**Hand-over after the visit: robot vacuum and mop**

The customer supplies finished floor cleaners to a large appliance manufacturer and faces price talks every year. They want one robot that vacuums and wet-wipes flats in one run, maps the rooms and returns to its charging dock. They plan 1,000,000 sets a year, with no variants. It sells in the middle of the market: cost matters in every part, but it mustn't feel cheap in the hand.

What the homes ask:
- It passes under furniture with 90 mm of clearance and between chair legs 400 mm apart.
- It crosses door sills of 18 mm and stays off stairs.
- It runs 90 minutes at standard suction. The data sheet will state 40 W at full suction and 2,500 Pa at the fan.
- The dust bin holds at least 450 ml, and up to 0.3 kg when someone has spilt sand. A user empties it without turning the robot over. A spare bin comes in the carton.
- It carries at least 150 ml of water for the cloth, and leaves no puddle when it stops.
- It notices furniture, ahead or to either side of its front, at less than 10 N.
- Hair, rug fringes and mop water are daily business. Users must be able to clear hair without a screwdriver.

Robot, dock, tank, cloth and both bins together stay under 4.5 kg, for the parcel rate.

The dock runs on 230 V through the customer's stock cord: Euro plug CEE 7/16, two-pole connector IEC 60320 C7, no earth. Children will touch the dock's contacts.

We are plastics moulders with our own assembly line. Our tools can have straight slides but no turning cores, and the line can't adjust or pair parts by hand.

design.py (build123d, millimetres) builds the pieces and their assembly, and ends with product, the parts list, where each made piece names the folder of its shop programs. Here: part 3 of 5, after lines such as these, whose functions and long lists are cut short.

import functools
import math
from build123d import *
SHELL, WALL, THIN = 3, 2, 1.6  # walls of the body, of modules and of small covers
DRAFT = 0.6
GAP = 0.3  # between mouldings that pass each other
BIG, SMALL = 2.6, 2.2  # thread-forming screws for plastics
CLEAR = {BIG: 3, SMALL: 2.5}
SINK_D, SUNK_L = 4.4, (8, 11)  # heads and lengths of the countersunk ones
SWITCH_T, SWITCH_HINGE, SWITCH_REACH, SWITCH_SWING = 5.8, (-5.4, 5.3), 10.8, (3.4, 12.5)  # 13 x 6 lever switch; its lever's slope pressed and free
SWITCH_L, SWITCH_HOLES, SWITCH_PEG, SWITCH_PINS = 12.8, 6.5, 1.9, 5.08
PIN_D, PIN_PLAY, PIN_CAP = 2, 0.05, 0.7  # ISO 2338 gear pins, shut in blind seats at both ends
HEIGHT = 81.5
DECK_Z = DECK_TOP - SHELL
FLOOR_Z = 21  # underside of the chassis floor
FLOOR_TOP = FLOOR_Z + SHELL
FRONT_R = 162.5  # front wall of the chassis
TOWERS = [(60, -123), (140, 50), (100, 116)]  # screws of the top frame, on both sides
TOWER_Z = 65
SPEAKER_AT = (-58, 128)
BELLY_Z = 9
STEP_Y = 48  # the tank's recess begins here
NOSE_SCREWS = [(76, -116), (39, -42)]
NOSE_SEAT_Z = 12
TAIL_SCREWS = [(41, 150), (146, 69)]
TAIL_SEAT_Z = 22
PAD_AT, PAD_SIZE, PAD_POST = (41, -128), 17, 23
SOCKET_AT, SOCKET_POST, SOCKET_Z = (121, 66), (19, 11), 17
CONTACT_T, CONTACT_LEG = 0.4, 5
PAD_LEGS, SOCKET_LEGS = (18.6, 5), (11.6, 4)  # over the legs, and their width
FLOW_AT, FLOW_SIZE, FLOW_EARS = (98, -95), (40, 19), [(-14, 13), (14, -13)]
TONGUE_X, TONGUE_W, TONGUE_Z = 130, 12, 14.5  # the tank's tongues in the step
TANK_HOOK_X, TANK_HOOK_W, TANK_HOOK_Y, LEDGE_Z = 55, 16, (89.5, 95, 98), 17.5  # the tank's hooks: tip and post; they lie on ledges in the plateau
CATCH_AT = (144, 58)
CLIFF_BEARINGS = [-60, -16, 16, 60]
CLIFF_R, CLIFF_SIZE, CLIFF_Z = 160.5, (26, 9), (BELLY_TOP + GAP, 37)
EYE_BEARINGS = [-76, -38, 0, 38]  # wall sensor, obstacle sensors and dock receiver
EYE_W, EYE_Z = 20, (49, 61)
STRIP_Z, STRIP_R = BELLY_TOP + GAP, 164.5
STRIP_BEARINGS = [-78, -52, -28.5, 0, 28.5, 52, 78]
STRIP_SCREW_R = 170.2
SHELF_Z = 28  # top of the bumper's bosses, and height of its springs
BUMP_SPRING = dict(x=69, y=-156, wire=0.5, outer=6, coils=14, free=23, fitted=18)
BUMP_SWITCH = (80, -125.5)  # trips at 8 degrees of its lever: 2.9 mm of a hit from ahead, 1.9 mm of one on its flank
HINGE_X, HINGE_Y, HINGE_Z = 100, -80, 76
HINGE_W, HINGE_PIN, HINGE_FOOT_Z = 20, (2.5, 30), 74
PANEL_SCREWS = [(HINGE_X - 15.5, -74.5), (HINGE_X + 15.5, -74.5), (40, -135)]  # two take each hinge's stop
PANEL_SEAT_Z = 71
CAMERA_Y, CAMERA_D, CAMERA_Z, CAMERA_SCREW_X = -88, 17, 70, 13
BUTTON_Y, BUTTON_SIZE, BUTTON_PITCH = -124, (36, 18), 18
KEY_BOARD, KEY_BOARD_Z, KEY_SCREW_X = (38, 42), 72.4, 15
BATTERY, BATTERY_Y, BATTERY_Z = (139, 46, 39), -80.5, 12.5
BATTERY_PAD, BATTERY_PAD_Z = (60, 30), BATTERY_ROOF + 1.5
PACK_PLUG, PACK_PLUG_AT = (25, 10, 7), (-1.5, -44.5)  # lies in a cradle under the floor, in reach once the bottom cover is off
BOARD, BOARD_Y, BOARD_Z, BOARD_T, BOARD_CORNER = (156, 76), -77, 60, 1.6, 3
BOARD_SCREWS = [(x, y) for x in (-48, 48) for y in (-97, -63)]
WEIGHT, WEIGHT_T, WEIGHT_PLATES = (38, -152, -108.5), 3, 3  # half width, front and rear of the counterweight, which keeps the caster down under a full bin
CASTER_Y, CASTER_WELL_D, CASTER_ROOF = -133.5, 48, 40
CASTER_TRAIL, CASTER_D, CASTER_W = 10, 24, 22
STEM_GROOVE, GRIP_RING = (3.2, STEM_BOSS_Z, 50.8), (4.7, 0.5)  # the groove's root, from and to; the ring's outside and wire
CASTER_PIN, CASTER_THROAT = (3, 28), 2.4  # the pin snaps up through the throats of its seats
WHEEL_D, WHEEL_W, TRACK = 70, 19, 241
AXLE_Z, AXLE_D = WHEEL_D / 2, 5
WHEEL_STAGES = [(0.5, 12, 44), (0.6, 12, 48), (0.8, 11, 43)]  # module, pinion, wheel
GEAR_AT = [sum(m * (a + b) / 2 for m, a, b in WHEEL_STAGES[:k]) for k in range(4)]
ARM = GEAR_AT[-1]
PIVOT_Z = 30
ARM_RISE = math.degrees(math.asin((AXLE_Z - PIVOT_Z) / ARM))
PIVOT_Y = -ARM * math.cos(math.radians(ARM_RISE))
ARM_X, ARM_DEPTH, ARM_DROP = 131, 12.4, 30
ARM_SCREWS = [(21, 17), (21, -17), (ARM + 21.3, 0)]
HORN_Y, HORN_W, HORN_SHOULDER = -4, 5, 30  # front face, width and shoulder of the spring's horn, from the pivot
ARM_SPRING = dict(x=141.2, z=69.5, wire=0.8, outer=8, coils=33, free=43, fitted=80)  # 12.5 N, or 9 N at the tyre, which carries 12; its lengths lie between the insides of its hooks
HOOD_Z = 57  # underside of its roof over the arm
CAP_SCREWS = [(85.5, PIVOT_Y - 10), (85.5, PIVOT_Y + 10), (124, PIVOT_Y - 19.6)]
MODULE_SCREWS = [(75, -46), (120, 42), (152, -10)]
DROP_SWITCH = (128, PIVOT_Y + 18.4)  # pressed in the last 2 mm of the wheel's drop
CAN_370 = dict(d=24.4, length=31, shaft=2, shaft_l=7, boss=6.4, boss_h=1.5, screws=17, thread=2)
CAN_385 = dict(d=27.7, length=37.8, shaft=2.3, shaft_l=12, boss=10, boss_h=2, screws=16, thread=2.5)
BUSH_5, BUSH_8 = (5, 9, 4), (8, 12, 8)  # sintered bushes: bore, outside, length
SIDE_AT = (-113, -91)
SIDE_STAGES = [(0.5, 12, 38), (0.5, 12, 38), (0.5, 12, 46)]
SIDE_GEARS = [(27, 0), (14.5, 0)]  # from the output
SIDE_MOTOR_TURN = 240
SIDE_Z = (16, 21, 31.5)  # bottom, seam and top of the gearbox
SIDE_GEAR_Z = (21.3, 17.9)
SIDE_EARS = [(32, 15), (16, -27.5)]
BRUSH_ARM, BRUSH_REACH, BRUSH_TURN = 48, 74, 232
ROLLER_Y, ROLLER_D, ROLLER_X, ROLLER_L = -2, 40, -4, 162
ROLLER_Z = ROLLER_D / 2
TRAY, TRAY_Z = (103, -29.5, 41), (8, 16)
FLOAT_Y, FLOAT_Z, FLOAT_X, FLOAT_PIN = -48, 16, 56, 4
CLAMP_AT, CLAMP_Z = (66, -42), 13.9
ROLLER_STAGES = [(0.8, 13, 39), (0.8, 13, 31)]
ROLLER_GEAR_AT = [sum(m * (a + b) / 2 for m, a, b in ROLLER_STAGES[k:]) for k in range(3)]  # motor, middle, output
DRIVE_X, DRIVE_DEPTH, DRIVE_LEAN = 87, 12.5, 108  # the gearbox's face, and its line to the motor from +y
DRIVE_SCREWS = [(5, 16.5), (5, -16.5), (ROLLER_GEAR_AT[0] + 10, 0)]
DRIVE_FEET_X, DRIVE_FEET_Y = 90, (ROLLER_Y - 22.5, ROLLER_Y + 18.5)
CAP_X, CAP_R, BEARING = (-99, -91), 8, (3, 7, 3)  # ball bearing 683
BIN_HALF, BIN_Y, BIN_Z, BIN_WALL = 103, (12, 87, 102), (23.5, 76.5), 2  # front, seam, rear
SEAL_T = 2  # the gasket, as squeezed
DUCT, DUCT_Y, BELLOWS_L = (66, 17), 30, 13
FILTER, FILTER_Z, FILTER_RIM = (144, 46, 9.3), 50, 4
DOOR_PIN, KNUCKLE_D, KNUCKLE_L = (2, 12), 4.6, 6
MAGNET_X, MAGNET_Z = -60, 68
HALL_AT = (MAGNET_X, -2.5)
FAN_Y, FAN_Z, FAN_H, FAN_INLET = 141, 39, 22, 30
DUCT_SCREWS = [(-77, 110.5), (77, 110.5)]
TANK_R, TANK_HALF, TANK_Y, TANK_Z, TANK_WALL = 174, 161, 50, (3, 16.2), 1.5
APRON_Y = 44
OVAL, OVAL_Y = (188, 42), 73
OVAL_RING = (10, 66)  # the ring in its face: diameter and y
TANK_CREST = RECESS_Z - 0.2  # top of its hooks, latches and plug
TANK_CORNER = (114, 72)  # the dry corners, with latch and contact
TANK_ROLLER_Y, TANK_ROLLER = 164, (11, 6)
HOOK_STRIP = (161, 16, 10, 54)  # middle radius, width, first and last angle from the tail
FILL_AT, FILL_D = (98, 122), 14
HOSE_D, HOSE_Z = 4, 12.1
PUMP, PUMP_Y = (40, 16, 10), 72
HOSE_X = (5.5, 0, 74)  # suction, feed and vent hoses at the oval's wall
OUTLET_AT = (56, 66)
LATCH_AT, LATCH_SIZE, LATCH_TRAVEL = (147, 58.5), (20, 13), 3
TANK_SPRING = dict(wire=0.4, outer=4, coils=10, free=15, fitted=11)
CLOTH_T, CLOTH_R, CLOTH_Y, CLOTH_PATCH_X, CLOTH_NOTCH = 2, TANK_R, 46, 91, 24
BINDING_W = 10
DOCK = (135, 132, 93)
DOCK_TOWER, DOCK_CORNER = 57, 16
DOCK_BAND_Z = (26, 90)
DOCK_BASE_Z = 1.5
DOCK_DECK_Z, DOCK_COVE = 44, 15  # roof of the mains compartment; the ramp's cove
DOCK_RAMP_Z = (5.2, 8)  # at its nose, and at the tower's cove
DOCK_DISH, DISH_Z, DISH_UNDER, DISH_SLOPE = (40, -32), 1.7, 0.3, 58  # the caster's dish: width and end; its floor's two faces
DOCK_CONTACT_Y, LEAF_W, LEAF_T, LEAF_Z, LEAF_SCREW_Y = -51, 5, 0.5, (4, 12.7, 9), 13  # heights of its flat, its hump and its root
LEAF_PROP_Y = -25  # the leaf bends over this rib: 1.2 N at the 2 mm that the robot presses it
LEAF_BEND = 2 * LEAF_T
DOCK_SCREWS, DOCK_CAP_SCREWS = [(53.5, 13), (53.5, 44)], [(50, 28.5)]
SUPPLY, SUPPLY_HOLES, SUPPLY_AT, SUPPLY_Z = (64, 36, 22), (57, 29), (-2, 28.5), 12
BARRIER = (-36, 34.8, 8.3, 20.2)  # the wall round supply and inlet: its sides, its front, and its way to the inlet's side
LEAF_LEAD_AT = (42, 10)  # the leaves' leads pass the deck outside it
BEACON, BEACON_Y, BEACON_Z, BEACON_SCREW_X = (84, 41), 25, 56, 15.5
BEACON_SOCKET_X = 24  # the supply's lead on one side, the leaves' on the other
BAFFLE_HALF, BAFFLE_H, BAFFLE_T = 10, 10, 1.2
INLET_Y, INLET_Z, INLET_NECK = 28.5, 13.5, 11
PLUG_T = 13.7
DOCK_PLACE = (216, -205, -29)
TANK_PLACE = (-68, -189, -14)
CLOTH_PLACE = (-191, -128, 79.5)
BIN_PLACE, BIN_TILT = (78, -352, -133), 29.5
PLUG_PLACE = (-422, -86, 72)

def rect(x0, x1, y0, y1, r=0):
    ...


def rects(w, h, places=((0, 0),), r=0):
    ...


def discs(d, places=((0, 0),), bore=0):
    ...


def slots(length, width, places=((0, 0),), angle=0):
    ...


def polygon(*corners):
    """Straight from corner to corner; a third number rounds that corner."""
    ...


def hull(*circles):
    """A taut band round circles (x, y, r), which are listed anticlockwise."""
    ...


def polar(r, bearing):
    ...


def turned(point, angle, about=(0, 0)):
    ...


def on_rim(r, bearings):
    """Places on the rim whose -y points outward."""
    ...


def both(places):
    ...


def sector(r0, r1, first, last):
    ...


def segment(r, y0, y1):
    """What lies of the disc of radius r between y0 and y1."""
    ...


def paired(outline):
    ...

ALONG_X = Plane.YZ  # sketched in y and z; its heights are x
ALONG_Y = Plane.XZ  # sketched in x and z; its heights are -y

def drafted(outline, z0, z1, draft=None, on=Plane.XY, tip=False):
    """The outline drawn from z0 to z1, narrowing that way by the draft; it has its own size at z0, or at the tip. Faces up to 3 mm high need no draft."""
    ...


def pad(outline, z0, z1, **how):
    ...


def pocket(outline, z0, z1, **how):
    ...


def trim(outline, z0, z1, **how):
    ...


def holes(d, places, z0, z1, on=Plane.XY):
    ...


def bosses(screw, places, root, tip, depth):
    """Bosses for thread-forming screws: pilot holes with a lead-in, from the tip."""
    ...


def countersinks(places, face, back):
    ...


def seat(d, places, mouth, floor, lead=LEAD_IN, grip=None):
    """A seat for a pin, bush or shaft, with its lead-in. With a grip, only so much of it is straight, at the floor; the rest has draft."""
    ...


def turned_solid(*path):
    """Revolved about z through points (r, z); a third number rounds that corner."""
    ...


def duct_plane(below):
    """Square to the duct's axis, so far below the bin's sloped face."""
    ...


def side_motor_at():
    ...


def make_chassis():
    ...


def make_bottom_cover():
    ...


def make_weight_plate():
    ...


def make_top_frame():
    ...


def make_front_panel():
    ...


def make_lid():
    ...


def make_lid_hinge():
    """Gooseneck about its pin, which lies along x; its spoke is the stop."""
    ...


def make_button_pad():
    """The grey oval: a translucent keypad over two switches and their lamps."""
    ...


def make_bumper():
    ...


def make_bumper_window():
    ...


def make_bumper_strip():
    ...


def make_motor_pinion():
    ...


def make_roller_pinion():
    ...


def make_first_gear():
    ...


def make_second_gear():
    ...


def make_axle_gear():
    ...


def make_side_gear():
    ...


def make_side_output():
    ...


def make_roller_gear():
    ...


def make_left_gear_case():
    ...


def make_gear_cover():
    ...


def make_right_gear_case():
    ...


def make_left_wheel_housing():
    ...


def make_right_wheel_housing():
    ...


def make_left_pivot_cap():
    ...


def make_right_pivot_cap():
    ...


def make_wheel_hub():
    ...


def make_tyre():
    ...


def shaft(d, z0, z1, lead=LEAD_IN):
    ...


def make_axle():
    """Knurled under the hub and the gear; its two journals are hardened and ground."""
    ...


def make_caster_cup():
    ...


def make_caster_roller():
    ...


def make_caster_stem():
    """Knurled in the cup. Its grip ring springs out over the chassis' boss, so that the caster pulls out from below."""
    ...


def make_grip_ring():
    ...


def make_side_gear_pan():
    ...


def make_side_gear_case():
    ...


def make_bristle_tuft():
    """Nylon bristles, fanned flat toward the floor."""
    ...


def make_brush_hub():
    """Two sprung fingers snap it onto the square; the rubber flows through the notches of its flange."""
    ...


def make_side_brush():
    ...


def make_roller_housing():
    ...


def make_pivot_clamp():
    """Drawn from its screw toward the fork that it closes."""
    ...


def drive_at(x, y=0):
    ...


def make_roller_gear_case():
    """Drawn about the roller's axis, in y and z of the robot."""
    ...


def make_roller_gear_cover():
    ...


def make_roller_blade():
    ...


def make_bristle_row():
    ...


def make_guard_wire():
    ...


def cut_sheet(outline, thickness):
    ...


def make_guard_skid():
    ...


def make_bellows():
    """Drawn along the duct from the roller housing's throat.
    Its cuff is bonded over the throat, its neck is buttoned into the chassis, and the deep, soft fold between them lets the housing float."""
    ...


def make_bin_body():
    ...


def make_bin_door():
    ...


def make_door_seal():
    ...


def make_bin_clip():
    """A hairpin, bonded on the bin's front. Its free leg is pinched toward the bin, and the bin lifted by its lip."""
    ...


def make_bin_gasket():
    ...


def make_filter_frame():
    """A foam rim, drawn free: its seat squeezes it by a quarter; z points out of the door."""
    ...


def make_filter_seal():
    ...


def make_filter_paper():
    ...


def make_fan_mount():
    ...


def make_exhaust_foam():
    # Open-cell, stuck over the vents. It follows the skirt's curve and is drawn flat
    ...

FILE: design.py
# ======== Contacts


def pad_plate():
    """The charging pad's face, relieved beside its legs."""
    return rects(PAD_SIZE, PAD_SIZE, r=2) - rects(2, 0.8, both([(PAD_SIZE / 2, s * (PAD_LEGS[1] + 0.8) / 2) for s in (1, -1)]), 0.3) - rects(1, PAD_LEGS[1] + 0.8, both([(PAD_SIZE / 2, 0)]))


def staple_contact(length, leg_w, plate=None):
    """A plated plate along x whose two legs are bent up; it lies under z = 0."""
    t, half, leg = CONTACT_T, length / 2, CONTACT_LEG
    with BuildPart() as contact:
        pad(polygon((-half, leg), (-half, -t, 3 * t), (half, -t, 3 * t), (half, leg), (half - t, leg), (half - t, 0, 2 * t), (t - half, 0, 2 * t), (t - half, leg)), -leg_w / 2, leg_w / 2, draft=0, on=ALONG_Y)
        if plate:
            pad(plate, 0, -t)
    return contact.part


def make_charging_pad():
    return staple_contact(*PAD_LEGS, pad_plate())


def make_tank_socket():
    return staple_contact(*SOCKET_LEGS)


def leaf_path():
    """Middle line of the dock's leaf contact in y and z, from its root to its tip."""
    (flat, hump, root), y, t = LEAF_Z, DOCK_CONTACT_Y, LEAF_T / 2
    return [(LEAF_SCREW_Y + 4, root + t), (LEAF_SCREW_Y - 5, root + t), (LEAF_SCREW_Y - 9, flat + t), (y + 6.5, flat + t), (y + 3.5, hump - t), (y + 0.5, hump - t), (y - 6, flat + 2)]


def make_dock_contact():
    with BuildPart() as leaf:
        with BuildSketch(ALONG_X):
            with BuildLine():
                FilletPolyline(*leaf_path(), radius=LEAF_BEND + LEAF_T / 2)
                offset(amount=LEAF_T / 2, kind=Kind.INTERSECTION)
            make_face()
            (y0, z0), (y1, z1) = leaf_path()[-2:]
            with Locations(Location((y1, z1), math.degrees(math.atan2(z1 - z0, y1 - y0))), Location(leaf_path()[0])):
                Rectangle(1, 1, align=(Align.MIN, Align.CENTER), mode=Mode.SUBTRACT)
        extrude(amount=LEAF_W / 2, both=True)
        holes(CLEAR[SMALL], [(0, LEAF_SCREW_Y)], 0, 20)
    return leaf.part


# ======== Water tank and mop cloth


def tank_outline(inset):
    return segment(TANK_R - inset, TANK_Y + inset, 200) & rect(inset - TANK_HALF, TANK_HALF - inset, 0, 200)


def oval_outline(grow):
    return slots(OVAL[0] + 2 * grow, OVAL[1] + 2 * grow, [(0, OVAL_Y)])


def tank_dry(grow):
    """The oval, the corners and the channel that joins them for the pump's leads."""
    x, y = TANK_CORNER
    return oval_outline(grow - 2) + paired(rect(x - grow, 200, 0, y + grow, 8 + grow)) + rect(-x - 2, x + 2, 0, OVAL_Y - OVAL[1] / 2 + 5 + grow)


def tank_spring_seat():
    return LATCH_AT[0] - LATCH_SIZE[0] / 2 - TANK_SPRING["fitted"]


def make_tank_base():
    (low, high), t = TANK_Z, TANK_WALL
    floor, seam, (d, w) = low + t, high - t, TANK_ROLLER
    (x, y), (length, width) = LATCH_AT, LATCH_SIZE
    wall_y = OVAL_Y + OVAL[1] / 2 - 2 + t / 2
    with BuildPart() as base:
        pad(tank_outline(0), seam, low)
        pad(rect(2 - TANK_HALF, TANK_HALF - 2, APRON_Y + 3, TANK_Y + 1), low, low + 1.2)  # lip of the cloth's groove
        pad(rect(2 - TANK_HALF, TANK_HALF - 2, TANK_Y - 0.12, TANK_Y + 1), low, seam)
        pocket(tank_outline(t) - tank_dry(t) - rects(w + 8, d + 8, [(0, TANK_ROLLER_Y + 2)], 1), seam, floor)
        pocket(tank_outline(t) & tank_dry(0), seam, floor)
        pad(discs(3, both([(30, 140), (75, 140), (110, 105)])), floor, seam)  # posts, welded to the top
        pad(oval_outline(1.2), floor, floor + 0.6)  # backs the cover's rebate
        pocket(oval_outline(-2.5), low, floor + 0.6)
        pocket(oval_outline(0.1), low, low + 0.5)
        # saddles of the hoses
        for hose_x in (*HOSE_X, OUTLET_AT[0], -OUTLET_AT[0]):
            pocket(hull((hose_x, HOSE_Z, HOSE_D / 2 - 0.1), (hose_x, seam + 1, HOSE_D / 2 - 0.06)), -wall_y - 2, -wall_y + 2, draft=0, on=ALONG_Y)
        # well of the roller
        pocket(rects(w + 1, d + 1.6, [(0, TANK_ROLLER_Y)], 1), seam, low)
        pocket(rects(w + 5.4, 2.3, [(0, TANK_ROLLER_Y)]), seam, d / 2 + 0.2 - 1.1, tip=True)
        # guides, stops and spring seats of the latches; notches of their buttons
        pad(paired(rect(x - length / 2 - LATCH_TRAVEL - t, x + 6, y + width / 2 + 0.25, y + width / 2 + 0.25 + t) + rect(x - length / 2 - LATCH_TRAVEL - t, x - length / 2 - LATCH_TRAVEL, y + 3.5, y + width / 2 + 1)), floor, seam - 2)
        pad(paired(rect(tank_spring_seat() - t, tank_spring_seat() + 3, y - 3.7, y + 3.7)), floor, seam - 2)
        pocket(paired(rect(tank_spring_seat(), tank_spring_seat() + 4, y - 2.2, y + 2.2)), seam, floor + 2, tip=True)
        pocket(rects(6, width - 2.5, both([(TANK_HALF, y)])), seam, floor, tip=True)
    return base.part


def make_tank_top():
    (low, high), t = TANK_Z, TANK_WALL
    seam, (d, w), y = high - t, TANK_ROLLER, TANK_Y - 0.2
    hook_x = CATCH_AT[0] - 1
    with BuildPart() as top:
        pad(tank_outline(0) + rect(-TANK_HALF, TANK_HALF, y - 1, TANK_Y + 1), seam, high)
        apron = polygon((y, high), (y - t + 0.1, high), (y - t, low + 5.7), (APRON_Y + 0.1, low + 5.7), (APRON_Y, low), (APRON_Y + 1.3, low), (APRON_Y + 1.36, low + 4.2), (y - 0.1, low + 4.2))
        add(drafted(apron, -TANK_HALF, TANK_HALF, draft=0, on=ALONG_X) & drafted(rect(-TANK_HALF, TANK_HALF, 0, 100), high, low))
        tongues = both([(TONGUE_X, STEP_Y - 0.6)])
        pocket(rects(TONGUE_W + 2, 4.6, [(x, ty + 0.4) for x, ty in tongues]), low + 4, seam)
        pad(rects(TONGUE_W, 3, tongues), seam, high)
        pad(rects(1.6, 2, both([(w / 2 + 1.6, TANK_ROLLER_Y)])), seam, d / 2 + 0.2 + 1.15)  # keep the roller in
        pad(rects(HOSE_D - 0.4, t, [(x, OVAL_Y + OVAL[1] / 2 - 2 + t / 2) for x in (*HOSE_X, OUTLET_AT[0], -OUTLET_AT[0])]), seam, HOSE_Z + HOSE_D / 2 - 0.4)
        pocket(paired(rect(hook_x - LATCH_TRAVEL - GAP, hook_x + 3.4 + GAP, LATCH_AT[1] - LATCH_SIZE[1] / 2 - GAP, CATCH_AT[1] - 3)), seam, high)
        pad(discs(6, both([SOCKET_AT])), seam, seam - 3)
        seat(3.06, both([SOCKET_AT]), high, seam - 3)  # the pogo pins are potted
        holes(FILL_D, [FILL_AT], seam, high)
        tip, post, back = TANK_HOOK_Y
        hook = polygon((post, high), (back, high), (back - 0.3, TANK_CREST), (tip, TANK_CREST), (tip, LEDGE_Z + 0.7), (tip + 1.2, LEDGE_Z + 0.15), (post, LEDGE_Z + 0.15))
        for x, _ in both([(TANK_HOOK_X, 0)]):  # they carry the tank near its middle
            pad(hook, x - TANK_HOOK_W / 2, x + TANK_HOOK_W / 2, draft=0, on=ALONG_X)
    return top.part


def make_pump_cover():
    low, floor = TANK_Z[0], TANK_Z[0] + TANK_WALL
    outlets = both([OUTLET_AT])
    with BuildPart() as cover:
        pad(oval_outline(0), low - 0.8, low + 0.5)
        pad(oval_outline(-2.7) - oval_outline(-3.9), low + 0.5, floor)
        pad(rects(PUMP[0] + 2.4, PUMP[1] + 2.4, [(0, PUMP_Y)], 1.2) - rects(*PUMP[:2], [(0, PUMP_Y)]), low + 0.5, low + 3.5)
        pad(discs(HOSE_D + 2.4, outlets), low + 0.5, low + 3.5)
        holes(HOSE_D - 0.1, outlets, low + 3.5, low + 0.5)
        holes(1.4, outlets, low - 0.8, low + 0.5)
        pocket(discs(OVAL_RING[0], [(0, OVAL_RING[1])], OVAL_RING[0] - 4), low - 0.8, low - 0.4)
    return cover.part


def make_pump():
    with BuildPart() as pump:
        pad(rects(*PUMP[:2], r=1), 0, PUMP[2] + 0.5, draft=0)
        holes(HOSE_D - 0.1, [(x, HOSE_Z - TANK_Z[0] - 0.5 - 1) for x in HOSE_X[:2]], -PUMP[1] / 2, 3 - PUMP[1] / 2, on=ALONG_Y)
    return pump.part


def hose(*runs):
    """Hose through corner points, each run with its bend radius; runs that meet make a tee."""
    with BuildPart() as tube:
        for d, mode in ((HOSE_D, Mode.ADD), (HOSE_D / 2, Mode.SUBTRACT)):
            for bend, points in runs:
                with BuildLine(mode=Mode.PRIVATE) as path:
                    FilletPolyline(*points, radius=bend)
                sweep(Plane(points[0], z_dir=Vector(points[1]) - Vector(points[0])) * discs(d), path.wire(), mode=mode)
    return tube.part

def make_suction_hose():
    x, port, low = HOSE_X[0], PUMP_Y + PUMP[1] / 2 - 3, TANK_Z[0] + TANK_WALL + HOSE_D / 2
    return hose((8, [(x, port, HOSE_Z - 1), (x, port + 6, HOSE_Z - 1), (x, 89, HOSE_Z), (x, 96, HOSE_Z), (x - 3, 105, low), (0, 122, low), (7, 143, low), (24, 158, low)]))


def make_feed_hose():
    (x, y), port, tee, z = OUTLET_AT, PUMP_Y + PUMP[1] / 2 - 3, 109, HOSE_Z
    loop = [(x, y, TANK_Z[0] + 0.5), (x, y, z), (x, tee - 7, z), (x - 10, tee, z)]
    with BuildPart() as feed:
        add(hose((4.5, loop + [(-px, py, pz) for px, py, pz in loop[::-1]])))
        add(hose((8, [(0, port, z - 1), (0, port + 6, z - 1), (0, 89, z), (0, tee - 1.2, z)])))
        holes(HOSE_D / 2 - 0.2, [(0, z)], -tee, 4 - tee, on=ALONG_Y)
    return feed.part


def make_vent_hose():
    x = HOSE_X[2]
    return hose((14, [(x, 86, HOSE_Z), (x, 116, HOSE_Z), (x + 6, 129, HOSE_Z)]))


def make_fill_plug():
    r, t, head = FILL_D / 2, TANK_WALL, TANK_CREST - TANK_Z[1]
    with BuildPart() as plug:
        add(turned_solid((0, head), (r + 2.5, head, 1.5), (r + 2.5, 0), (r + 0.3, 0), (r + 0.3, -t), (r + 0.8, -t - 0.3), (r - 0.4, -t - 2.5), (r - 1.6, -t - 2.5), (r - 1.6, 0), (0, 0)))
        pad(rect(r, r + 8, -3, 3, 2), 0, 1.5)
    return plug.part


def tank_latch(side):
    """Drawn about its middle; its button points outward, its hook stands up behind the robot's catch."""
    (length, width), (x, y) = LATCH_SIZE, LATCH_AT
    low, top = TANK_Z[0] + TANK_WALL + 0.1, TANK_Z[1] - TANK_WALL - 0.2
    span = lambda x0, x1, y0, y1: rect(side * x0, side * x1, y0, y1)
    with BuildPart() as latch:
        pad(span(-length / 2, TANK_HALF - TANK_WALL - 0.15 - x, -width / 2, width / 2) + span(0, TANK_HALF + LATCH_TRAVEL + 0.5 - x, 1.5 - width / 2, width / 2 - 1.5), top, low)
        pocket(span(1.5 - length / 2, -1, 1.5 - width / 2, width / 2 - 1.5) + span(0.5, TANK_HALF + LATCH_TRAVEL - 1 - x, 3 - width / 2, width / 2 - 3), low, top - THIN)
        pad(span(CATCH_AT[0] - 1 - x, CATCH_AT[0] + 2.4 - x, -width / 2, CATCH_AT[1] - 3.3 - y), top, TANK_CREST)
    return latch.part


def make_left_tank_latch():
    return tank_latch(1)


def make_right_tank_latch():
    return tank_latch(-1)


def make_tank_roller():
    d, w = TANK_ROLLER
    with BuildPart() as roller:
        for side in (1, -1):
            pad(discs(d), 0, side * w / 2, draft=5)
            pocket(discs(d - 3.4, bore=3.4), side * w / 2, side * 0.8)
            pad(discs(2), side * w / 2, side * (w / 2 + 2.4))
    return roller.part


def make_tank_contact():
    """A sprung pogo pin."""
    with BuildPart() as pogo:
        add(turned_solid((0, -7), (0.5, -7), (0.5, -4.5), (1.5, -4.5), (1.5, 0), (0.9, 0), (0.9, 2, 0.8), (0, 2)))
    return pogo.part


def make_hook_strip():
    r, width, first, last = HOOK_STRIP
    return cut_sheet(sector(r - width / 2, r + width / 2, 180 - last, 180 - first) + discs(width, [polar(r, 180 - a) for a in (first, last)]), 1)


def cloth_outline():
    return (segment(CLOTH_R, CLOTH_Y, 200) & rect(1 - TANK_HALF, TANK_HALF - 1, 0, 200)) - slots(3 * CLOTH_NOTCH, 2 * CLOTH_NOTCH, [(0, CLOTH_R + CLOTH_NOTCH / 2 + 2)], 90)


def make_mop_cloth():
    return cut_sheet(cloth_outline(), CLOTH_T)


def patch_outline():
    return cloth_outline() & rect(CLOTH_PATCH_X, 200, CLOTH_Y + BINDING_W, 200)


def make_loop_patch():
    return cut_sheet(patch_outline(), 0.5)


def binding_section():
    """In y and z: the flap that is sewn on, and the bead that slides into the tank's groove."""
    y, z = CLOTH_Y - 0.4, CLOTH_T
    return [(y, z), (CLOTH_Y + BINDING_W, z), (CLOTH_Y + BINDING_W, z + 0.8), (y + 1.1, z + 0.8), (y + 1.1, z + 2.5), (y + 2.8, z + 2.5), (y + 3.4, z + 3.1), (y + 3.4, z + 4.2), (y + 2.8, z + 4.8), (y + 0.6, z + 4.8), (y, z + 4.2)]


def make_cloth_binding():
    with BuildPart() as binding:
        pad(polygon(*binding_section()), 1 - TANK_HALF, TANK_HALF - 1, draft=0, on=ALONG_X)
    return binding.part


# ======== Dock, drawn from the foot of its tower's face; the ramp points to -y


def dock_plan(inset):
    return rect(inset - DOCK[0] / 2, DOCK[0] / 2 - inset, DOCK_TOWER - DOCK[1] + inset, DOCK_TOWER - inset, DOCK_CORNER - inset)


def tower_plan(inset):
    return rect(inset - DOCK[0] / 2, DOCK[0] / 2 - inset, inset, DOCK_TOWER - inset, DOCK_CORNER - inset)


def dock_dish(grow):
    width, end = DOCK_DISH
    return hull((0, end - width / 2 + 4, width / 2 - 4 + grow), (0, DOCK_TOWER - DOCK[1] - 10, width / 2 + grow))


def dock_body(inset):
    """Ramp, cove and the mains compartment as one solid, or the room in it."""
    nose, (front, back), ledge = DOCK_TOWER - DOCK[1], DOCK_RAMP_Z, DOCK_BAND_Z[0] - inset
    side = polygon((nose - 1, DOCK_BASE_Z), (DOCK_TOWER + 1, DOCK_BASE_Z), (DOCK_TOWER + 1, ledge), (inset + 0.3, ledge), (inset, back + 1 - inset, DOCK_COVE + inset), (nose - 1, front - inset))
    with BuildPart() as body:
        pad(dock_plan(inset), DOCK_BASE_Z, ledge)
        trim(side, -DOCK[0], DOCK[0], draft=0, on=ALONG_X)
        pocket(dock_dish(inset * 0.3), back + 2, DISH_Z - inset, draft=DISH_SLOPE, tip=True)
        pad(tower_plan(2.7 + inset), ledge, DOCK_DECK_Z + WALL - inset)  # the window stands round this
    return body.part


def make_dock_shell():
    deck, leaves = DOCK_DECK_Z + WALL, both([(PAD_AT[0], DOCK_CONTACT_Y)])
    with BuildPart() as shell:
        add(dock_body(0))
        add(dock_body(1.8), mode=Mode.SUBTRACT)
        add(drafted(dock_dish(1), DOCK_BASE_Z, DISH_UNDER, draft=DISH_SLOPE, tip=True) & drafted(dock_plan(0), DOCK_BASE_Z, 0))  # the dish's floor lies low, to keep the robot's pads near the leaves
        pad(discs(10.4, both(DOCK_CAP_SCREWS)), deck, DOCK_BAND_Z[1] - 7)
        pocket(discs(7.2, both(DOCK_CAP_SCREWS)), DOCK_DECK_Z, DOCK_BAND_Z[1] - 7 - WALL)
        holes(CLEAR[BIG], both(DOCK_CAP_SCREWS), deck, DOCK_BAND_Z[1])
        bosses(BIG, both(DOCK_SCREWS), deck - 1, DOCK_DECK_Z - 7, 7.5)
        bosses(SMALL, both([(BEACON_SCREW_X, BEACON_Y)]), deck, BEACON_Z, 6.5)
        pad(rects(1.4, 10, both([(BEACON[0] / 2 - 4, BEACON_Y + 10)])), deck, BEACON_Z)  # the board's ends lie on these
        # the barrier shuts the mains parts off from the leaves and their leads
        (x0, x1, y0, y1), t = BARRIER, 0.6
        barrier = polygon((x0 - t, DOCK_TOWER), (x0 - t, y0 - t), (x1 + t, y0 - t), (x1 + t, y1 - t), (DOCK[0] / 2, y1 - t), (DOCK[0] / 2, y1 + t), (x1 - t, y1 + t), (x1 - t, y0 + t), (x0 + t, y0 + t), (x0 + t, DOCK_TOWER))
        add(drafted(barrier, deck - 1.5, DOCK_BASE_Z + 1.6, tip=True) & dock_body(1))
        holes(4, both([LEAF_LEAD_AT]), DOCK_DECK_Z, deck)
        pocket(rects(12, 7, [(-BEACON_SOCKET_X, DOCK_TOWER - 9.5)], 2), DOCK_DECK_Z, deck)
        pocket(rects(LEAF_W + 1.2, 14.6, leaves, 1), DOCK_BASE_Z, LEAF_Z[1], draft=0)
        pocket(rects(8, INLET_NECK + 0.2, [(DOCK[0] / 2, INLET_Y)]), DOCK_BASE_Z, INLET_Z + 10, tip=True)
    return shell.part


def make_dock_base():
    top, tower = DOCK_BASE_Z + 1.5, DOCK_DECK_Z - 7
    holes_at = [(SUPPLY_AT[0] + sx * SUPPLY_HOLES[0] / 2, SUPPLY_AT[1] + sy * SUPPLY_HOLES[1] / 2) for sx in (1, -1) for sy in (1, -1)]
    with BuildPart() as base:
        pad(dock_plan(2.1) - dock_dish(6), DOCK_BASE_Z, top)
        pocket(rects(LEAF_W + 1.2, 24, both([(PAD_AT[0], DOCK_CONTACT_Y + 5)]), 1), DOCK_BASE_Z, top)  # the leaves dip into these
        pad(rects(LEAF_W + 1, 1.2, both([(PAD_AT[0], LEAF_PROP_Y)])), top, LEAF_Z[0])
        pad(discs(10.4, both(DOCK_SCREWS)), top, tower)
        pocket(discs(7.2, both(DOCK_SCREWS)), DOCK_BASE_Z, tower - WALL)
        holes(CLEAR[BIG], both(DOCK_SCREWS), top, tower)
        bosses(BIG, holes_at, top, SUPPLY_Z, 8)
        bosses(SMALL, both([(PAD_AT[0], LEAF_SCREW_Y)]), top, LEAF_Z[2], 6.6)
        pad(rect(DOCK[0] / 2 - 3, DOCK[0] / 2 - 0.2, INLET_Y - INLET_NECK / 2, INLET_Y + INLET_NECK / 2), DOCK_BASE_Z, INLET_Z - 10)  # closes the inlet's notch
    return base.part


def make_beam_baffle():
    """A black tunnel over the two near lamps. The cross piece of its middle fin cuts each beam off about 2 degrees past the middle, and its sides shade the wide beams."""
    half, rear, t, h = BAFFLE_HALF, BEACON[1] / 2, BAFFLE_T, BAFFLE_H
    walls = rect(-half, half, rear - t, rear) + rect(-t / 2, t / 2, -rear, rear) + rect(-3, 3, -rear, t - rear) + paired(rect(half - t, half, -rear, rear))
    with BuildPart() as baffle:
        pad(walls, h, 0, tip=True)
        pad(rects(2 * half + 0.4, 2 * rear + 0.4), h, h + t)
        pad(paired(rect(half - t / 2, BEACON_SCREW_X + 3, -3, 3)), 0, THIN)
        countersinks(both([(BEACON_SCREW_X, 0)]), THIN, 0)
    return baffle.part


def make_dock_window():
    with BuildPart() as window:
        pad(tower_plan(0.4), *DOCK_BAND_Z)
        pocket(tower_plan(2.5), *DOCK_BAND_Z)
    return window.part


def make_dock_cap():
    under = DOCK_BAND_Z[1]
    with BuildPart() as cap:
        pad(tower_plan(0.8), under, DOCK[2])
        fillet(cap.edges().group_by(Axis.Z)[-1], 1)
        pad(tower_plan(3.3) - tower_plan(4.6), under, under - 2)
        pocket(tower_plan(4.6), under, under + 1)
        bosses(BIG, both(DOCK_CAP_SCREWS), under + 1, under - 7, 7.5)
    return cap.part


def make_dock_foot():
    with BuildPart() as foot:
        pad(discs(10), 0, -DOCK_BASE_Z)
    return foot.part


def make_dock_supply():
    length, width, height = SUPPLY
    with BuildPart() as supply:
        pad(rects(length, width) - discs(3.2, GridLocations(*SUPPLY_HOLES, 2, 2).locations), 0, BOARD_T)
        pad(rects(20, 20, [(2, 0)], 2), BOARD_T, height, draft=0)
        pad(discs(10, [(19, 5), (19, -6), (-16, 6), (-16, -6)]), BOARD_T, height - 3, draft=0)
        pad(rects(5, 10, both([(length / 2 - 3.5, 0)])), BOARD_T, 9, draft=0)
    return supply.part


def make_dock_inlet():
    """IEC 60320 C8; z points out of the dock's side, whose face is at z = 0."""
    with BuildPart() as inlet:
        pad(rects(20, 12), -3.5, -16, draft=0)
        pad(rects(20, 14.4), -2.3, -3.5)
        pad(rects(20, INLET_NECK), -2.3, 0.1)
        pad(rects(20, 14.4, r=1), 0.1, 1.3)
        pocket(slots(17, 8.4), 1.3, -14, draft=0)
        pad(discs(2.36, both([(4.3, 0)])), -14, -3, draft=0)
    return inlet.part


def make_cord_connector():
    """IEC 60320 C7, moulded on the cord."""
    with BuildPart() as connector:
        pad(slots(16.9, 8.3), -13.5, 1.4, draft=0)
        pad(slots(19, 11), 1.4, 22, draft=3)
        pad(discs(8.6), 22, 38, draft=3)
        holes(2.36, both([(4.3, 0)]), -13.5, -2)
    return connector.part


def make_mains_plug():
    """CEE 7/16; the pins point to -z."""
    section = lambda z, w, flat, h: Plane.XY.offset(z) * polygon((-w / 2, 0, 2), (-flat / 2, -h / 2, 2), (flat / 2, -h / 2, 2), (w / 2, 0, 2), (flat / 2, h / 2, 2), (-flat / 2, h / 2, 2))
    with BuildPart() as plug:
        loft([section(0, 36, 26, PLUG_T), section(18, 36, 26, PLUG_T), section(34, 17, 11, 10)], ruled=True)
        with Locations(*both([(9.3, 0)])):
            add(shaft(4, -19, 2, 1))
        pad(discs(8), 34, 48, draft=0)
        for k in range(3):
            pad(discs(10), 36 + 4 * k, 38 + 4 * k)
    return plug.part


# ======== Boards, sensors, motors and small parts


def board(size, screws, hole):
    return cut_sheet(rects(*size, r=BOARD_CORNER) - discs(hole, screws), BOARD_T)


def make_main_board():
    return board(BOARD, [(x, y - BOARD_Y) for x, y in BOARD_SCREWS], 3.2)


def make_button_board():
    return board(KEY_BOARD, both([(KEY_SCREW_X, 0)]), 2.7)


def make_beacon_board():
    return board(BEACON, both([(BEACON_SCREW_X, 0)]), 2.7)


def make_battery():
    with BuildPart() as pack:
        Box(*BATTERY, align=(Align.CENTER, Align.CENTER, Align.MIN))
        fillet(pack.edges(), 3)
    return pack.part


def make_battery_plug():
    """Plug and receptacle, mated; the latch lies on the side."""
    length, width, height = PACK_PLUG
    with BuildPart() as plug:
        pad(rects(length, width, r=0.5), 0, -height, draft=0)
        pad(rects(10, 1.5, [(0, width / 2 + 0.75)]), -1.5, 1.5 - height, draft=0)
    return plug.part


def make_battery_pad():
    return cut_sheet(rects(*BATTERY_PAD, r=2), 3)


def make_camera():
    with BuildPart() as camera:
        pad(rects(2 * CAMERA_SCREW_X + 7, 16, r=2) - discs(CLEAR[SMALL], both([(CAMERA_SCREW_X, 0)])), 0, BOARD_T)
        pad(rects(13, 13, r=1), BOARD_T, 6, draft=0)
        pad(discs(12), 6, HEIGHT - 1.3 - CAMERA_Z, draft=0)
        pocket(discs(8), HEIGHT - 1.3 - CAMERA_Z, HEIGHT - 2.3 - CAMERA_Z, draft=60)
    return camera.part


def make_camera_glass():
    return cut_sheet(discs(CAMERA_D), 1)


def make_cliff_sensor():
    """Pushed up its slot until the tongue on its back snaps over the floor."""
    outline, back = rects(CLIFF_SIZE[0] - 0.2, CLIFF_SIZE[1] - 0.2, r=1), CLIFF_SIZE[1] / 2
    with BuildPart() as sensor:
        pad(outline, FLOOR_Z, CLIFF_Z[1])
        pad(outline, FLOOR_Z, CLIFF_Z[0], draft=0)
        fillet(sensor.edges().group_by(Axis.Z)[0], 0.9)
        pocket(rects(9, 5.5, both([(5.5, 0)]), 1), CLIFF_Z[0], CLIFF_Z[0] + 1.5)  # lamp and receiver, with the divider between
        pocket(rect(-5, 5, back - 2.2, back + 1), FLOOR_TOP - 2, FLOOR_TOP + 9, draft=0)
        tongue = polygon((back - 1.2, FLOOR_TOP - 1), (back - 0.2, FLOOR_TOP - 1), (back - 0.2, FLOOR_TOP + 0.1), (back + 0.6, FLOOR_TOP + 0.1), (back - 0.3, FLOOR_TOP + 3), (back - 0.3, FLOOR_TOP + 9), (back - 1.2, FLOOR_TOP + 9))
        pad(tongue, -4, 4, draft=0, on=ALONG_X)
    return sensor.part


def make_infrared_eye():
    """Slides down its notch; the wall runs between its two flanges."""
    with BuildPart() as eye:
        pad(rect(-EYE_W / 2, EYE_W / 2, -2, 3) + rect(-EYE_W / 2 - 1.5, EYE_W / 2 + 1.5, -2.9, -1.3) + rect(-EYE_W / 2 - 1.5, EYE_W / 2 + 1.5, 1.95, 5), *EYE_Z, draft=0)
        pad(discs(5, both([(5, sum(EYE_Z) / 2)])), 2.9, 4, draft=25, on=ALONG_Y)
    return eye.part


def make_flow_sensor():
    low, top = BELLY_Z + 2.5, FLOOR_TOP + 6
    with BuildPart() as sensor:
        pad(slots(*FLOW_SIZE), low, top, draft=0)
        pad(slots(*FLOW_SIZE) + hull(*[(x, y, 3.5) for x, y in FLOW_EARS]) - discs(CLEAR[SMALL], FLOW_EARS), top, top + BOARD_T)
        pocket(slots(FLOW_SIZE[0] - 4, FLOW_SIZE[1] - 4), low, low + 9, draft=12)
        pad(discs(6, both([(7, 0)])), low + 9, low + 7)
    return sensor.part


def make_bin_sensor():
    with BuildPart() as sensor:
        pad(rect(-5, 5, -4, 9, 1) - discs(CLEAR[SMALL]), 0, BOARD_T)
        pad(rects(4, 1.6, [(0, 7.5)]), BOARD_T, 5.5, draft=0)
    return sensor.part


def make_speaker():
    with BuildPart() as speaker:
        add(turned_solid((0, -1.5), (12, -0.8), (12, 0), (14, 0), (14, -1.6), (11, -3.2), (6.75, -3.2), (6.75, -5), (0, -5)))
    return speaker.part


def motor_can(size, encoder=False):
    """The face that seats lies at z = 0, the shaft points to +z, the screws lie along x."""
    tail = -size["length"]
    with BuildPart() as can:
        pad(discs(size["d"]), 0, tail, draft=0)
        fillet(can.edges().group_by(Axis.Z)[-1], 0.9)
        pad(discs(size["boss"]), 0, size["boss_h"])
        pad(rects(0.5, 2.5, both([(size["d"] / 3, 0)])), tail, tail - 3, draft=0)
        if encoder:
            pad(discs(size["d"] - 1), tail - 1.4, tail - 3)
            pad(rects(4, 2, [(0, 9), (0, -9)]), tail - 3, tail - 6)  # Hall sensors
        holes(size["shaft"] + 0.04, [(0, 0)], size["boss_h"], tail - 3)
        holes(size["thread"], both([(size["screws"] / 2, 0)]), 0, -3.5)
    return can.part


def motor_shaft(size, encoder=False):
    tail = -size["length"]
    with BuildPart() as rotor:
        add(shaft(size["shaft"], tail - 6 * encoder, size["shaft_l"], 0.2))
        if encoder:
            pad(discs(14), tail - 3.6, tail - 6.6)  # magnet disc
    return rotor.part


def make_switch_case():
    """Subminiature switch, 13 x 6: it lies on z = 0, its lever at +y."""
    with BuildPart() as case:
        pad(rect(-SWITCH_L / 2, SWITCH_L / 2, -1.5, 5, 0.4) - discs(2, both([(SWITCH_HOLES / 2, 0)])), 0, SWITCH_T, draft=0)
        holes(1.3, [SWITCH_HINGE], SWITCH_T / 2 - 1.7, SWITCH_T / 2 + 1.7)
        pad(rects(0.5, 3.6, [(x, -3.2) for x in (-SWITCH_PINS, 0, SWITCH_PINS)]), SWITCH_T / 2 - 0.6, SWITCH_T / 2 + 0.6)
    return case.part


def make_switch_lever():
    """Drawn along x from its hinge."""
    with BuildPart() as lever:
        pad(discs(1.2) + rect(0, SWITCH_REACH, -0.15, 0.15), SWITCH_T / 2 - 1.6, SWITCH_T / 2 + 1.6, draft=0)
    return lever.part


def coil(size):
    return cut_sheet(discs(size["outer"], bore=size["outer"] - 2 * size["wire"]), size["fitted"])


def make_arm_spring():
    return coil(ARM_SPRING)


def make_bumper_spring():
    return coil(BUMP_SPRING)


def make_latch_spring():
    return coil(TANK_SPRING)


def bush(bore, outside, length):
    return cut_sheet(discs(outside, bore=bore + 0.04), length)


def screw(d, length, kind):
    """Cross-head screw: "pan" and "sunk" form their own thread, "metric" is ISO 7045."""
    r = d / 2
    point = [(0, -length), (0.6 * r, -length), (r, 0.4 * r - length)] if kind == "metric" else [(0, -length), (0.2 * r, -length), (r, 0.8 * d - length)]
    high = 0 if kind == "sunk" else 0.83 * d
    head = [(r, r - SINK_D / 2), (SINK_D / 2, 0), (0, 0)] if kind == "sunk" else [(r, 0), (0.95 * d, 0), (0.95 * d, 0.48 * d), (0.63 * d, high), (0, high)]
    with BuildPart() as part:
        add(turned_solid(*point, *head))
        pocket(rects(d, 0.22 * d) + rects(0.22 * d, d), high, high - 0.35 * d, draft=0)
    return part.part


def make_screw():
    return screw(BIG, 8, "pan")


def make_fan_screw():
    return screw(BIG, 13, "pan")


def make_weight_screw():
    return screw(BIG, 16, "pan")


def make_small_screw():
    return screw(SMALL, 6.5, "pan")


def make_hinge_screw():
    return screw(SMALL, 8, "pan")


def make_sunk_screw():
    return screw(SMALL, SUNK_L[0], "sunk")


def make_long_sunk_screw():
    return screw(SMALL, SUNK_L[1], "sunk")


def make_motor_screw():
    return screw(CAN_370["thread"], 4, "metric")


def make_roller_motor_screw():
    return screw(CAN_385["thread"], 5, "metric")


def dowel(d, length):
    return shaft(d, 0, length, d / 10)


def make_gear_pin():
    return dowel(PIN_D, ARM_DEPTH + THIN)


def make_door_pin():
    return dowel(*DOOR_PIN)


def make_lid_pin():
    return dowel(*HINGE_PIN)


def make_caster_pin():
    return dowel(*CASTER_PIN)


def make_roller_pin():
    return dowel(BEARING[0], 20)


def make_magnet():
    return shaft(6, 0, 3, 0.15)


def make_axle_bush():
    return bush(*BUSH_5)


def make_roller_bush():
    return bush(*BUSH_8)


def make_inner_ring():
    return cut_sheet(discs(4.3, bore=BEARING[0] - 0.006), BEARING[2])


def make_outer_ring():
    return cut_sheet(discs(BEARING[1], bore=4.4), BEARING[2])


def make_wheel_motor():
    return motor_can(CAN_370, encoder=True)


def make_wheel_motor_shaft():
    return motor_shaft(CAN_370, encoder=True)


def make_side_motor():
    return motor_can(CAN_370)


def make_side_motor_shaft():
    return motor_shaft(CAN_370)


def make_roller_motor():
    return motor_can(CAN_385)


def make_roller_motor_shaft():
    return motor_shaft(CAN_385)


# ======== Where the pieces sit; of each pair, the left one comes first

SIDES = (1, -1)
UP, DOWN, LEFT, RIGHT, AHEAD, BACK = (0, 0, 1), (0, 0, -1), (1, 0, 0), (-1, 0, 0), (0, -1, 0), (0, 1, 0)


def facing(origin, z, x):
    return Plane(origin, x_dir=x, z_dir=z).location


def spin(angle):
    return Rot(0, 0, angle)


def on_floor(place):
    return Location(place[:2], place[2])


def driven(places, z, way, frame=Location()):
    """Screws whose heads bear at z, and whose shanks point up (1) or down (-1) in their frame."""
    return [frame * Location((x, y, z), (90 + 90 * way, 0, 0)) for x, y in places]


def train(turn, meshes):
    """How far each gear of a train is turned to mesh with the one before; a mesh is their teeth and the bearing from one to the next."""
    turns = [turn]
    for teeth_before, teeth_next, line in meshes:
        turns.append(line + 180 - (180 - (line - turns[-1]) * teeth_before) / teeth_next)
    return turns


ARMS = [facing((s * ARM_X, PIVOT_Y, PIVOT_Z), (s, 0, 0), (0, *turned((1, 0), ARM_RISE))) for s in SIDES]
ARM_GEARS = [Pos(x, 0) * spin(turn) for x, turn in zip(GEAR_AT, train(0, [(a, b, 0) for _, a, b in WHEEL_STAGES]))]
WHEELS = [facing((s * TRACK / 2, 0, AXLE_Z), (s, 0, 0), BACK) for s in SIDES]
ARM_SPRINGS = [facing((s * ARM_SPRING["x"], PIVOT_Y + HORN_Y + HORN_W, ARM_SPRING["z"]), BACK, LEFT) for s in SIDES]
BUMP_SPRINGS = [facing((s * BUMP_SPRING["x"], BUMP_SPRING["y"], SHELF_Z), BACK, LEFT) for s in SIDES]
SWITCHES = [facing((s * x, y, z + SWITCH_T * (s > 0)), (0, 0, -s), (s, 0, 0)) for (x, y), z in ((DROP_SWITCH, HOOD_Z + THIN), (BUMP_SWITCH, FLOOR_TOP)) for s in SIDES]
LEVERS = [switch * Location(SWITCH_HINGE, SWITCH_SWING[1]) for switch in SWITCHES]
CASTER = Pos(0, CASTER_Y)
CASTER_AXLE = facing((0, CASTER_Y + CASTER_TRAIL, CASTER_D / 2), LEFT, BACK)
SIDE = Location(SIDE_AT)
SIDE_TURNS = train(BRUSH_TURN, [(b, a, line) for (_, a, b), line in zip(SIDE_STAGES[::-1], (0, 0, SIDE_MOTOR_TURN))])
SIDE_MOTOR = SIDE * Location((*side_motor_at(), SIDE_Z[2]), (180, 0, 0))
ROLLER = Pos(ROLLER_X, ROLLER_Y, ROLLER_Z)
IDLE_END = facing((ROLLER_X - ROLLER_L / 2, ROLLER_Y, ROLLER_Z), RIGHT, UP)
DRIVE = facing((DRIVE_X, ROLLER_Y, ROLLER_Z), LEFT, BACK)
DRIVE_TURNS = train(0, [(b, a, DRIVE_LEAN) for _, a, b in ROLLER_STAGES[::-1]])
DRIVE_MOTOR, DRIVE_MIDDLE = (DRIVE * Location(drive_at(x)) for x in ROLLER_GEAR_AT[:2])
CLAMPS = [Location((s * CLAMP_AT[0], CLAMP_AT[1], CLAMP_Z), (0, 0, math.degrees(math.atan2(FLOAT_Y - CLAMP_AT[1], s * (FLOAT_X + 4.3 - CLAMP_AT[0]))))) for s in SIDES]
FAN = Pos(0, FAN_Y, FAN_Z)
FILTER_SEAT = facing((0, BIN_Y[2] - FILTER[2], FILTER_Z), BACK, LEFT) * Rot(-DRAFT, 0, 0)  # leans with the well's wall
GASKET_EDGE = duct_plane(SEAL_T + 1).location * Pos(0, DUCT[1] / 2 + 5)
BINS = [Location(), on_floor(BIN_PLACE) * Pos(0, 0, -(Rot(BIN_TILT, 0, 0) * GASKET_EDGE).position.Z) * Rot(BIN_TILT, 0, 0)]
TANK = on_floor(TANK_PLACE) * Location((0, 0, TANK_CREST), (180, 0, 0))
TANK_SPRINGS = [TANK * facing((s * tank_spring_seat(), LATCH_AT[1], TANK_Z[0] + TANK_WALL + 4), (s, 0, 0), BACK) for s in SIDES]
TANK_AXLE = TANK * facing((0, TANK_ROLLER_Y, TANK_ROLLER[0] / 2 + 0.2), LEFT, BACK)
CLOTH, STATION = on_floor(CLOTH_PLACE), on_floor(DOCK_PLACE)
INLET = STATION * facing((DOCK[0] / 2, INLET_Y, INLET_Z), LEFT, UP)
PLUG = on_floor(PLUG_PLACE) * facing((0, 0, PLUG_T / 2), LEFT, BACK)

SCREWS = {
    "Screw": {
        "towers": driven(both(TOWERS), TOWER_Z, 1),
        "panel": driven(both(PANEL_SCREWS), PANEL_SEAT_Z - WALL, 1),
        "cover": driven(both(NOSE_SCREWS), NOSE_SEAT_Z, 1) + driven(both(TAIL_SCREWS), TAIL_SEAT_Z, 1),
        "board": driven(BOARD_SCREWS, BOARD_Z + BOARD_T, -1),
        "modules": driven(both(MODULE_SCREWS), FLOOR_Z - WALL, 1) + driven(SIDE_EARS, FLOOR_Z - WALL, 1, SIDE),
        "duct": driven(DUCT_SCREWS, FLOOR_TOP + 8, -1),
        "dock base": driven(both(DOCK_SCREWS), DOCK_DECK_Z - 7 - WALL, 1, STATION),
        "dock cap": driven(both(DOCK_CAP_SCREWS), DOCK_BAND_Z[1] - 7 - WALL, 1, STATION),
        "supply": driven(both([(SUPPLY_HOLES[0] / 2, s * SUPPLY_HOLES[1] / 2) for s in SIDES]), SUPPLY_Z + BOARD_T, -1, STATION * Location(SUPPLY_AT)),
    },
    "Small screw": {
        "panel": driven(both([(CAMERA_SCREW_X, CAMERA_Y)]), CAMERA_Z, 1) + driven(both([(KEY_SCREW_X, BUTTON_Y)]), KEY_BOARD_Z, 1),
        "left": driven(CAP_SCREWS, PIVOT_Z - WALL, 1),
        "right": driven(both(CAP_SCREWS)[1::2], PIVOT_Z - WALL, 1),
        "sensors": driven(FLOW_EARS, FLOOR_TOP + 6 + BOARD_T, -1, Location(FLOW_AT)) + driven([HALL_AT], MAGNET_Z - 3 + BOARD_T, -1),
        "leaves": driven(both([(PAD_AT[0], LEAF_SCREW_Y)]), LEAF_Z[2] + LEAF_T, -1, STATION),
    },
    "Sunk screw": {
        "strip": driven([polar(STRIP_SCREW_R, b) for b in STRIP_BEARINGS], STRIP_Z, 1),
        "left": driven(ARM_SCREWS, ARM_DEPTH + THIN, -1, ARMS[0]),
        "right": driven(ARM_SCREWS, ARM_DEPTH + THIN, -1, ARMS[1]),
        "roller": driven([drive_at(*p) for p in DRIVE_SCREWS], DRIVE_DEPTH + THIN, -1, DRIVE),
        "feet": driven([(DRIVE_FEET_X, y) for y in DRIVE_FEET_Y], TRAY_Z[0], 1),
        "clamps": driven(both([CLAMP_AT]), CLAMP_Z - THIN, 1),
        "beacon": driven(both([(BEACON_SCREW_X, BEACON_Y)]), BEACON_Z + BOARD_T + THIN, -1, STATION),
    },
    "Motor screw": {
        "left": driven(both([(CAN_370["screws"] / 2, 0)]), THIN, -1, ARMS[0] * spin(90)),
        "right": driven(both([(CAN_370["screws"] / 2, 0)]), THIN, -1, ARMS[1] * spin(90)),
        "side": driven(both([(CAN_370["screws"] / 2, 0)]), THIN, -1, SIDE_MOTOR),
    },
}


def screw_places(name):
    return [place for group in SCREWS[name].values() for place in group]


def screws(name, group):
    """The names of one group of screws."""
    groups = [g for g, places in SCREWS[name].items() for _ in places]
    return [f"{name}-{k}" for k, g in enumerate(groups, 1) if g == group]


def copies(name, first, last=None):
    return [f"{name}-{k}" for k in range(first, (last or first) + 1)]


def point(frame, *local):
    return [round(v, 3) for v in (frame * Pos(*local or (0, 0, 0))).position]


def way(frame, local=UP):
    return [round(v, 5) for v in (frame * Pos(*local)).position - frame.position]


if __name__ == "__main__":
    bump_spring, arm_spring, latch_spring = make_bumper_spring(), make_arm_spring(), make_latch_spring()
    hinge, lid_pin, gear_pin, door_pin, axle_bush = make_lid_hinge(), make_lid_pin(), make_gear_pin(), make_door_pin(), make_axle_bush()
    gear_cover, wheel_motor, wheel_shaft, axle, hub, tyre = make_gear_cover(), make_wheel_motor(), make_wheel_motor_shaft(), make_axle(), make_wheel_hub(), make_tyre()
    motor_pinion, first_gear, second_gear, axle_gear, side_gear = make_motor_pinion(), make_first_gear(), make_second_gear(), make_axle_gear(), make_side_gear()
    switch, lever, cliff, eye, charging_pad, socket = make_switch_case(), make_switch_lever(), make_cliff_sensor(), make_infrared_eye(), make_charging_pad(), make_tank_socket()
    tuft, clamp, blade, row, wire, skid, mount = make_bristle_tuft(), make_pivot_clamp(), make_roller_blade(), make_bristle_row(), make_guard_wire(), make_guard_skid(), make_fan_mount()
    bin_body, bin_door, gasket, filter_frame, paper, magnet = make_bin_body(), make_bin_door(), make_bin_gasket(), make_filter_frame(), make_filter_paper(), make_magnet()
    pogo, hook_strip, patch, leaf, foot = make_tank_contact(), make_hook_strip(), make_loop_patch(), make_dock_contact(), make_dock_foot()

    big_screw, small_screw, sunk_screw, long_screw = make_screw(), make_small_screw(), make_sunk_screw(), make_long_sunk_screw()
    fan_screw, hinge_screw, motor_screw, roller_screw = make_fan_screw(), make_hinge_screw(), make_motor_screw(), make_roller_motor_screw()
    filter_seal, vent_foam, door_seal, bin_clip, weight, weight_screw = make_filter_seal(), make_exhaust_foam(), make_door_seal(), make_bin_clip(), make_weight_plate(), make_weight_screw()

    assembly = Compound(children=[
        Pos() * make_chassis(),  # Chassis-1
        Pos() * make_bottom_cover(),  # Bottom cover-1
        Pos() * make_top_frame(),  # Top frame-1
        Pos() * make_front_panel(),  # Front panel-1
        Pos() * make_lid(),  # Lid-1
        *[Pos(s * HINGE_X, HINGE_Y, HINGE_Z) * hinge for s in SIDES],  # Lid hinge
        *[facing((s * HINGE_X - HINGE_PIN[1] / 2, HINGE_Y, HINGE_Z), LEFT, BACK) * lid_pin for s in SIDES],  # Lid pin
        Pos(0, BUTTON_Y) * make_button_pad(),  # Button pad-1
        Pos(0, BUTTON_Y, KEY_BOARD_Z) * make_button_board(),  # Button board-1
        Pos(0, CAMERA_Y, CAMERA_Z) * make_camera(),  # Camera-1
        Pos(0, CAMERA_Y, HEIGHT - 1) * make_camera_glass(),  # Camera glass-1
        Pos(*SPEAKER_AT, DECK_Z) * make_speaker(),  # Speaker-1
        Pos() * make_bumper(),  # Bumper-1
        Pos() * make_bumper_window(),  # Bumper window-1
        Pos() * make_bumper_strip(),  # Bumper strip-1
        *[place * bump_spring for place in BUMP_SPRINGS],  # Bumper spring
        *[place * switch for place in SWITCHES],  # Switch
        *[place * lever for place in LEVERS],  # Switch lever
        Pos(0, BOARD_Y, BOARD_Z) * make_main_board(),  # Main board-1
        Pos(0, BATTERY_Y, BATTERY_Z) * make_battery(),  # Battery-1
        Pos(0, BATTERY_Y, BATTERY_PAD_Z - 3) * make_battery_pad(),  # Battery pad-1
        Pos(*PACK_PLUG_AT, FLOOR_Z) * make_battery_plug(),  # Battery plug-1
        *[Pos(0, 0, CASTER_ROOF + SHELL + k * WEIGHT_T) * weight for k in range(WEIGHT_PLATES)],  # Weight plate
        *[place * cliff for place in on_rim(CLIFF_R, CLIFF_BEARINGS)],  # Cliff sensor
        *[place * eye for place in on_rim(FRONT_R - 1.3, EYE_BEARINGS)],  # Infrared eye
        Location(FLOW_AT) * make_flow_sensor(),  # Flow sensor-1
        Pos(*HALL_AT, MAGNET_Z - 3) * make_bin_sensor(),  # Bin sensor-1
        *[Pos(*at, BELLY_Z + CONTACT_T) * spin(90) * charging_pad for at in both([PAD_AT])],  # Charging pad
        *[Pos(*at, SOCKET_Z + CONTACT_T) * spin(90) * socket for at in both([SOCKET_AT])],  # Tank socket
        Pos() * make_left_wheel_housing(),  # Left wheel housing-1
        Pos() * make_right_wheel_housing(),  # Right wheel housing-1
        Pos() * make_left_pivot_cap(),  # Left pivot cap-1
        Pos() * make_right_pivot_cap(),  # Right pivot cap-1
        ARMS[0] * make_left_gear_case(),  # Left gear case-1
        ARMS[1] * make_right_gear_case(),  # Right gear case-1
        *[arm * gear_cover for arm in ARMS],  # Gear cover
        *[arm * spin(90) * wheel_motor for arm in ARMS],  # Wheel motor
        *[arm * wheel_shaft for arm in ARMS],  # Wheel motor shaft
        *[place * motor_pinion for place in [arm * Pos(0, 0, 2) for arm in ARMS] + [SIDE * Pos(*side_motor_at(), SIDE_Z[2] - 6.7) * spin(SIDE_TURNS[3])]],  # Motor pinion
        *[arm * ARM_GEARS[1] * first_gear for arm in ARMS],  # First gear
        *[arm * ARM_GEARS[2] * second_gear for arm in ARMS],  # Second gear
        *[arm * ARM_GEARS[3] * axle_gear for arm in ARMS],  # Axle gear
        *[place * gear_pin for place in [arm * Pos(x, 0) for arm in ARMS for x in GEAR_AT[1:3]] + [SIDE * Pos(*at, SIDE_Z[0]) for at in SIDE_GEARS] + [DRIVE_MIDDLE * Pos(0, 0, -PIN_CAP)]],  # Gear pin
        *[arm * Pos(ARM, 0, z) * axle_bush for arm in ARMS for z in (1.9 - BUSH_5[2], 8)],  # Axle bush
        *[arm * Pos(ARM, 0) * axle for arm in ARMS],  # Axle
        *[place * hub for place in WHEELS],  # Wheel hub
        *[place * tyre for place in WHEELS],  # Tyre
        *[place * arm_spring for place in ARM_SPRINGS],  # Arm spring
        CASTER * make_caster_cup(),  # Caster cup-1
        CASTER * make_caster_stem(),  # Caster stem-1
        CASTER * Pos(0, 0, sum(STEM_GROOVE[1:]) / 2 - 0.2) * make_grip_ring(),  # Grip ring-1
        CASTER_AXLE * make_caster_roller(),  # Caster roller-1
        CASTER_AXLE * Pos(0, 0, -CASTER_PIN[1] / 2) * make_caster_pin(),  # Caster pin-1
        SIDE * make_side_gear_pan(),  # Side gear pan-1
        SIDE * make_side_gear_case(),  # Side gear case-1
        SIDE_MOTOR * make_side_motor(),  # Side motor-1
        SIDE_MOTOR * make_side_motor_shaft(),  # Side motor shaft-1
        *[SIDE * Pos(*at, z) * spin(turn) * side_gear for at, z, turn in zip(SIDE_GEARS, SIDE_GEAR_Z, SIDE_TURNS[2:0:-1])],  # Side gear
        SIDE * spin(BRUSH_TURN) * make_side_output(),  # Side output-1
        SIDE * spin(BRUSH_TURN) * make_brush_hub(),  # Brush hub-1
        SIDE * spin(BRUSH_TURN) * make_side_brush(),  # Side brush-1
        *[SIDE * spin(BRUSH_TURN + 120 * k) * tuft for k in range(3)],  # Bristle tuft
        Pos() * make_roller_housing(),  # Roller housing-1
        *[place * clamp for place in CLAMPS],  # Pivot clamp
        duct_plane(SEAL_T + WALL + BELLOWS_L).location * make_bellows(),  # Bellows-1
        DRIVE * make_roller_gear_case(),  # Roller gear case-1
        DRIVE * make_roller_gear_cover(),  # Roller gear cover-1
        DRIVE_MOTOR * spin(DRIVE_LEAN + 90) * make_roller_motor(),  # Roller motor-1
        DRIVE_MOTOR * make_roller_motor_shaft(),  # Roller motor shaft-1
        DRIVE_MOTOR * Pos(0, 0, 7.5) * spin(DRIVE_TURNS[2]) * make_roller_pinion(),  # Roller pinion-1
        DRIVE_MIDDLE * spin(DRIVE_TURNS[1]) * make_roller_gear(),  # Roller gear-1
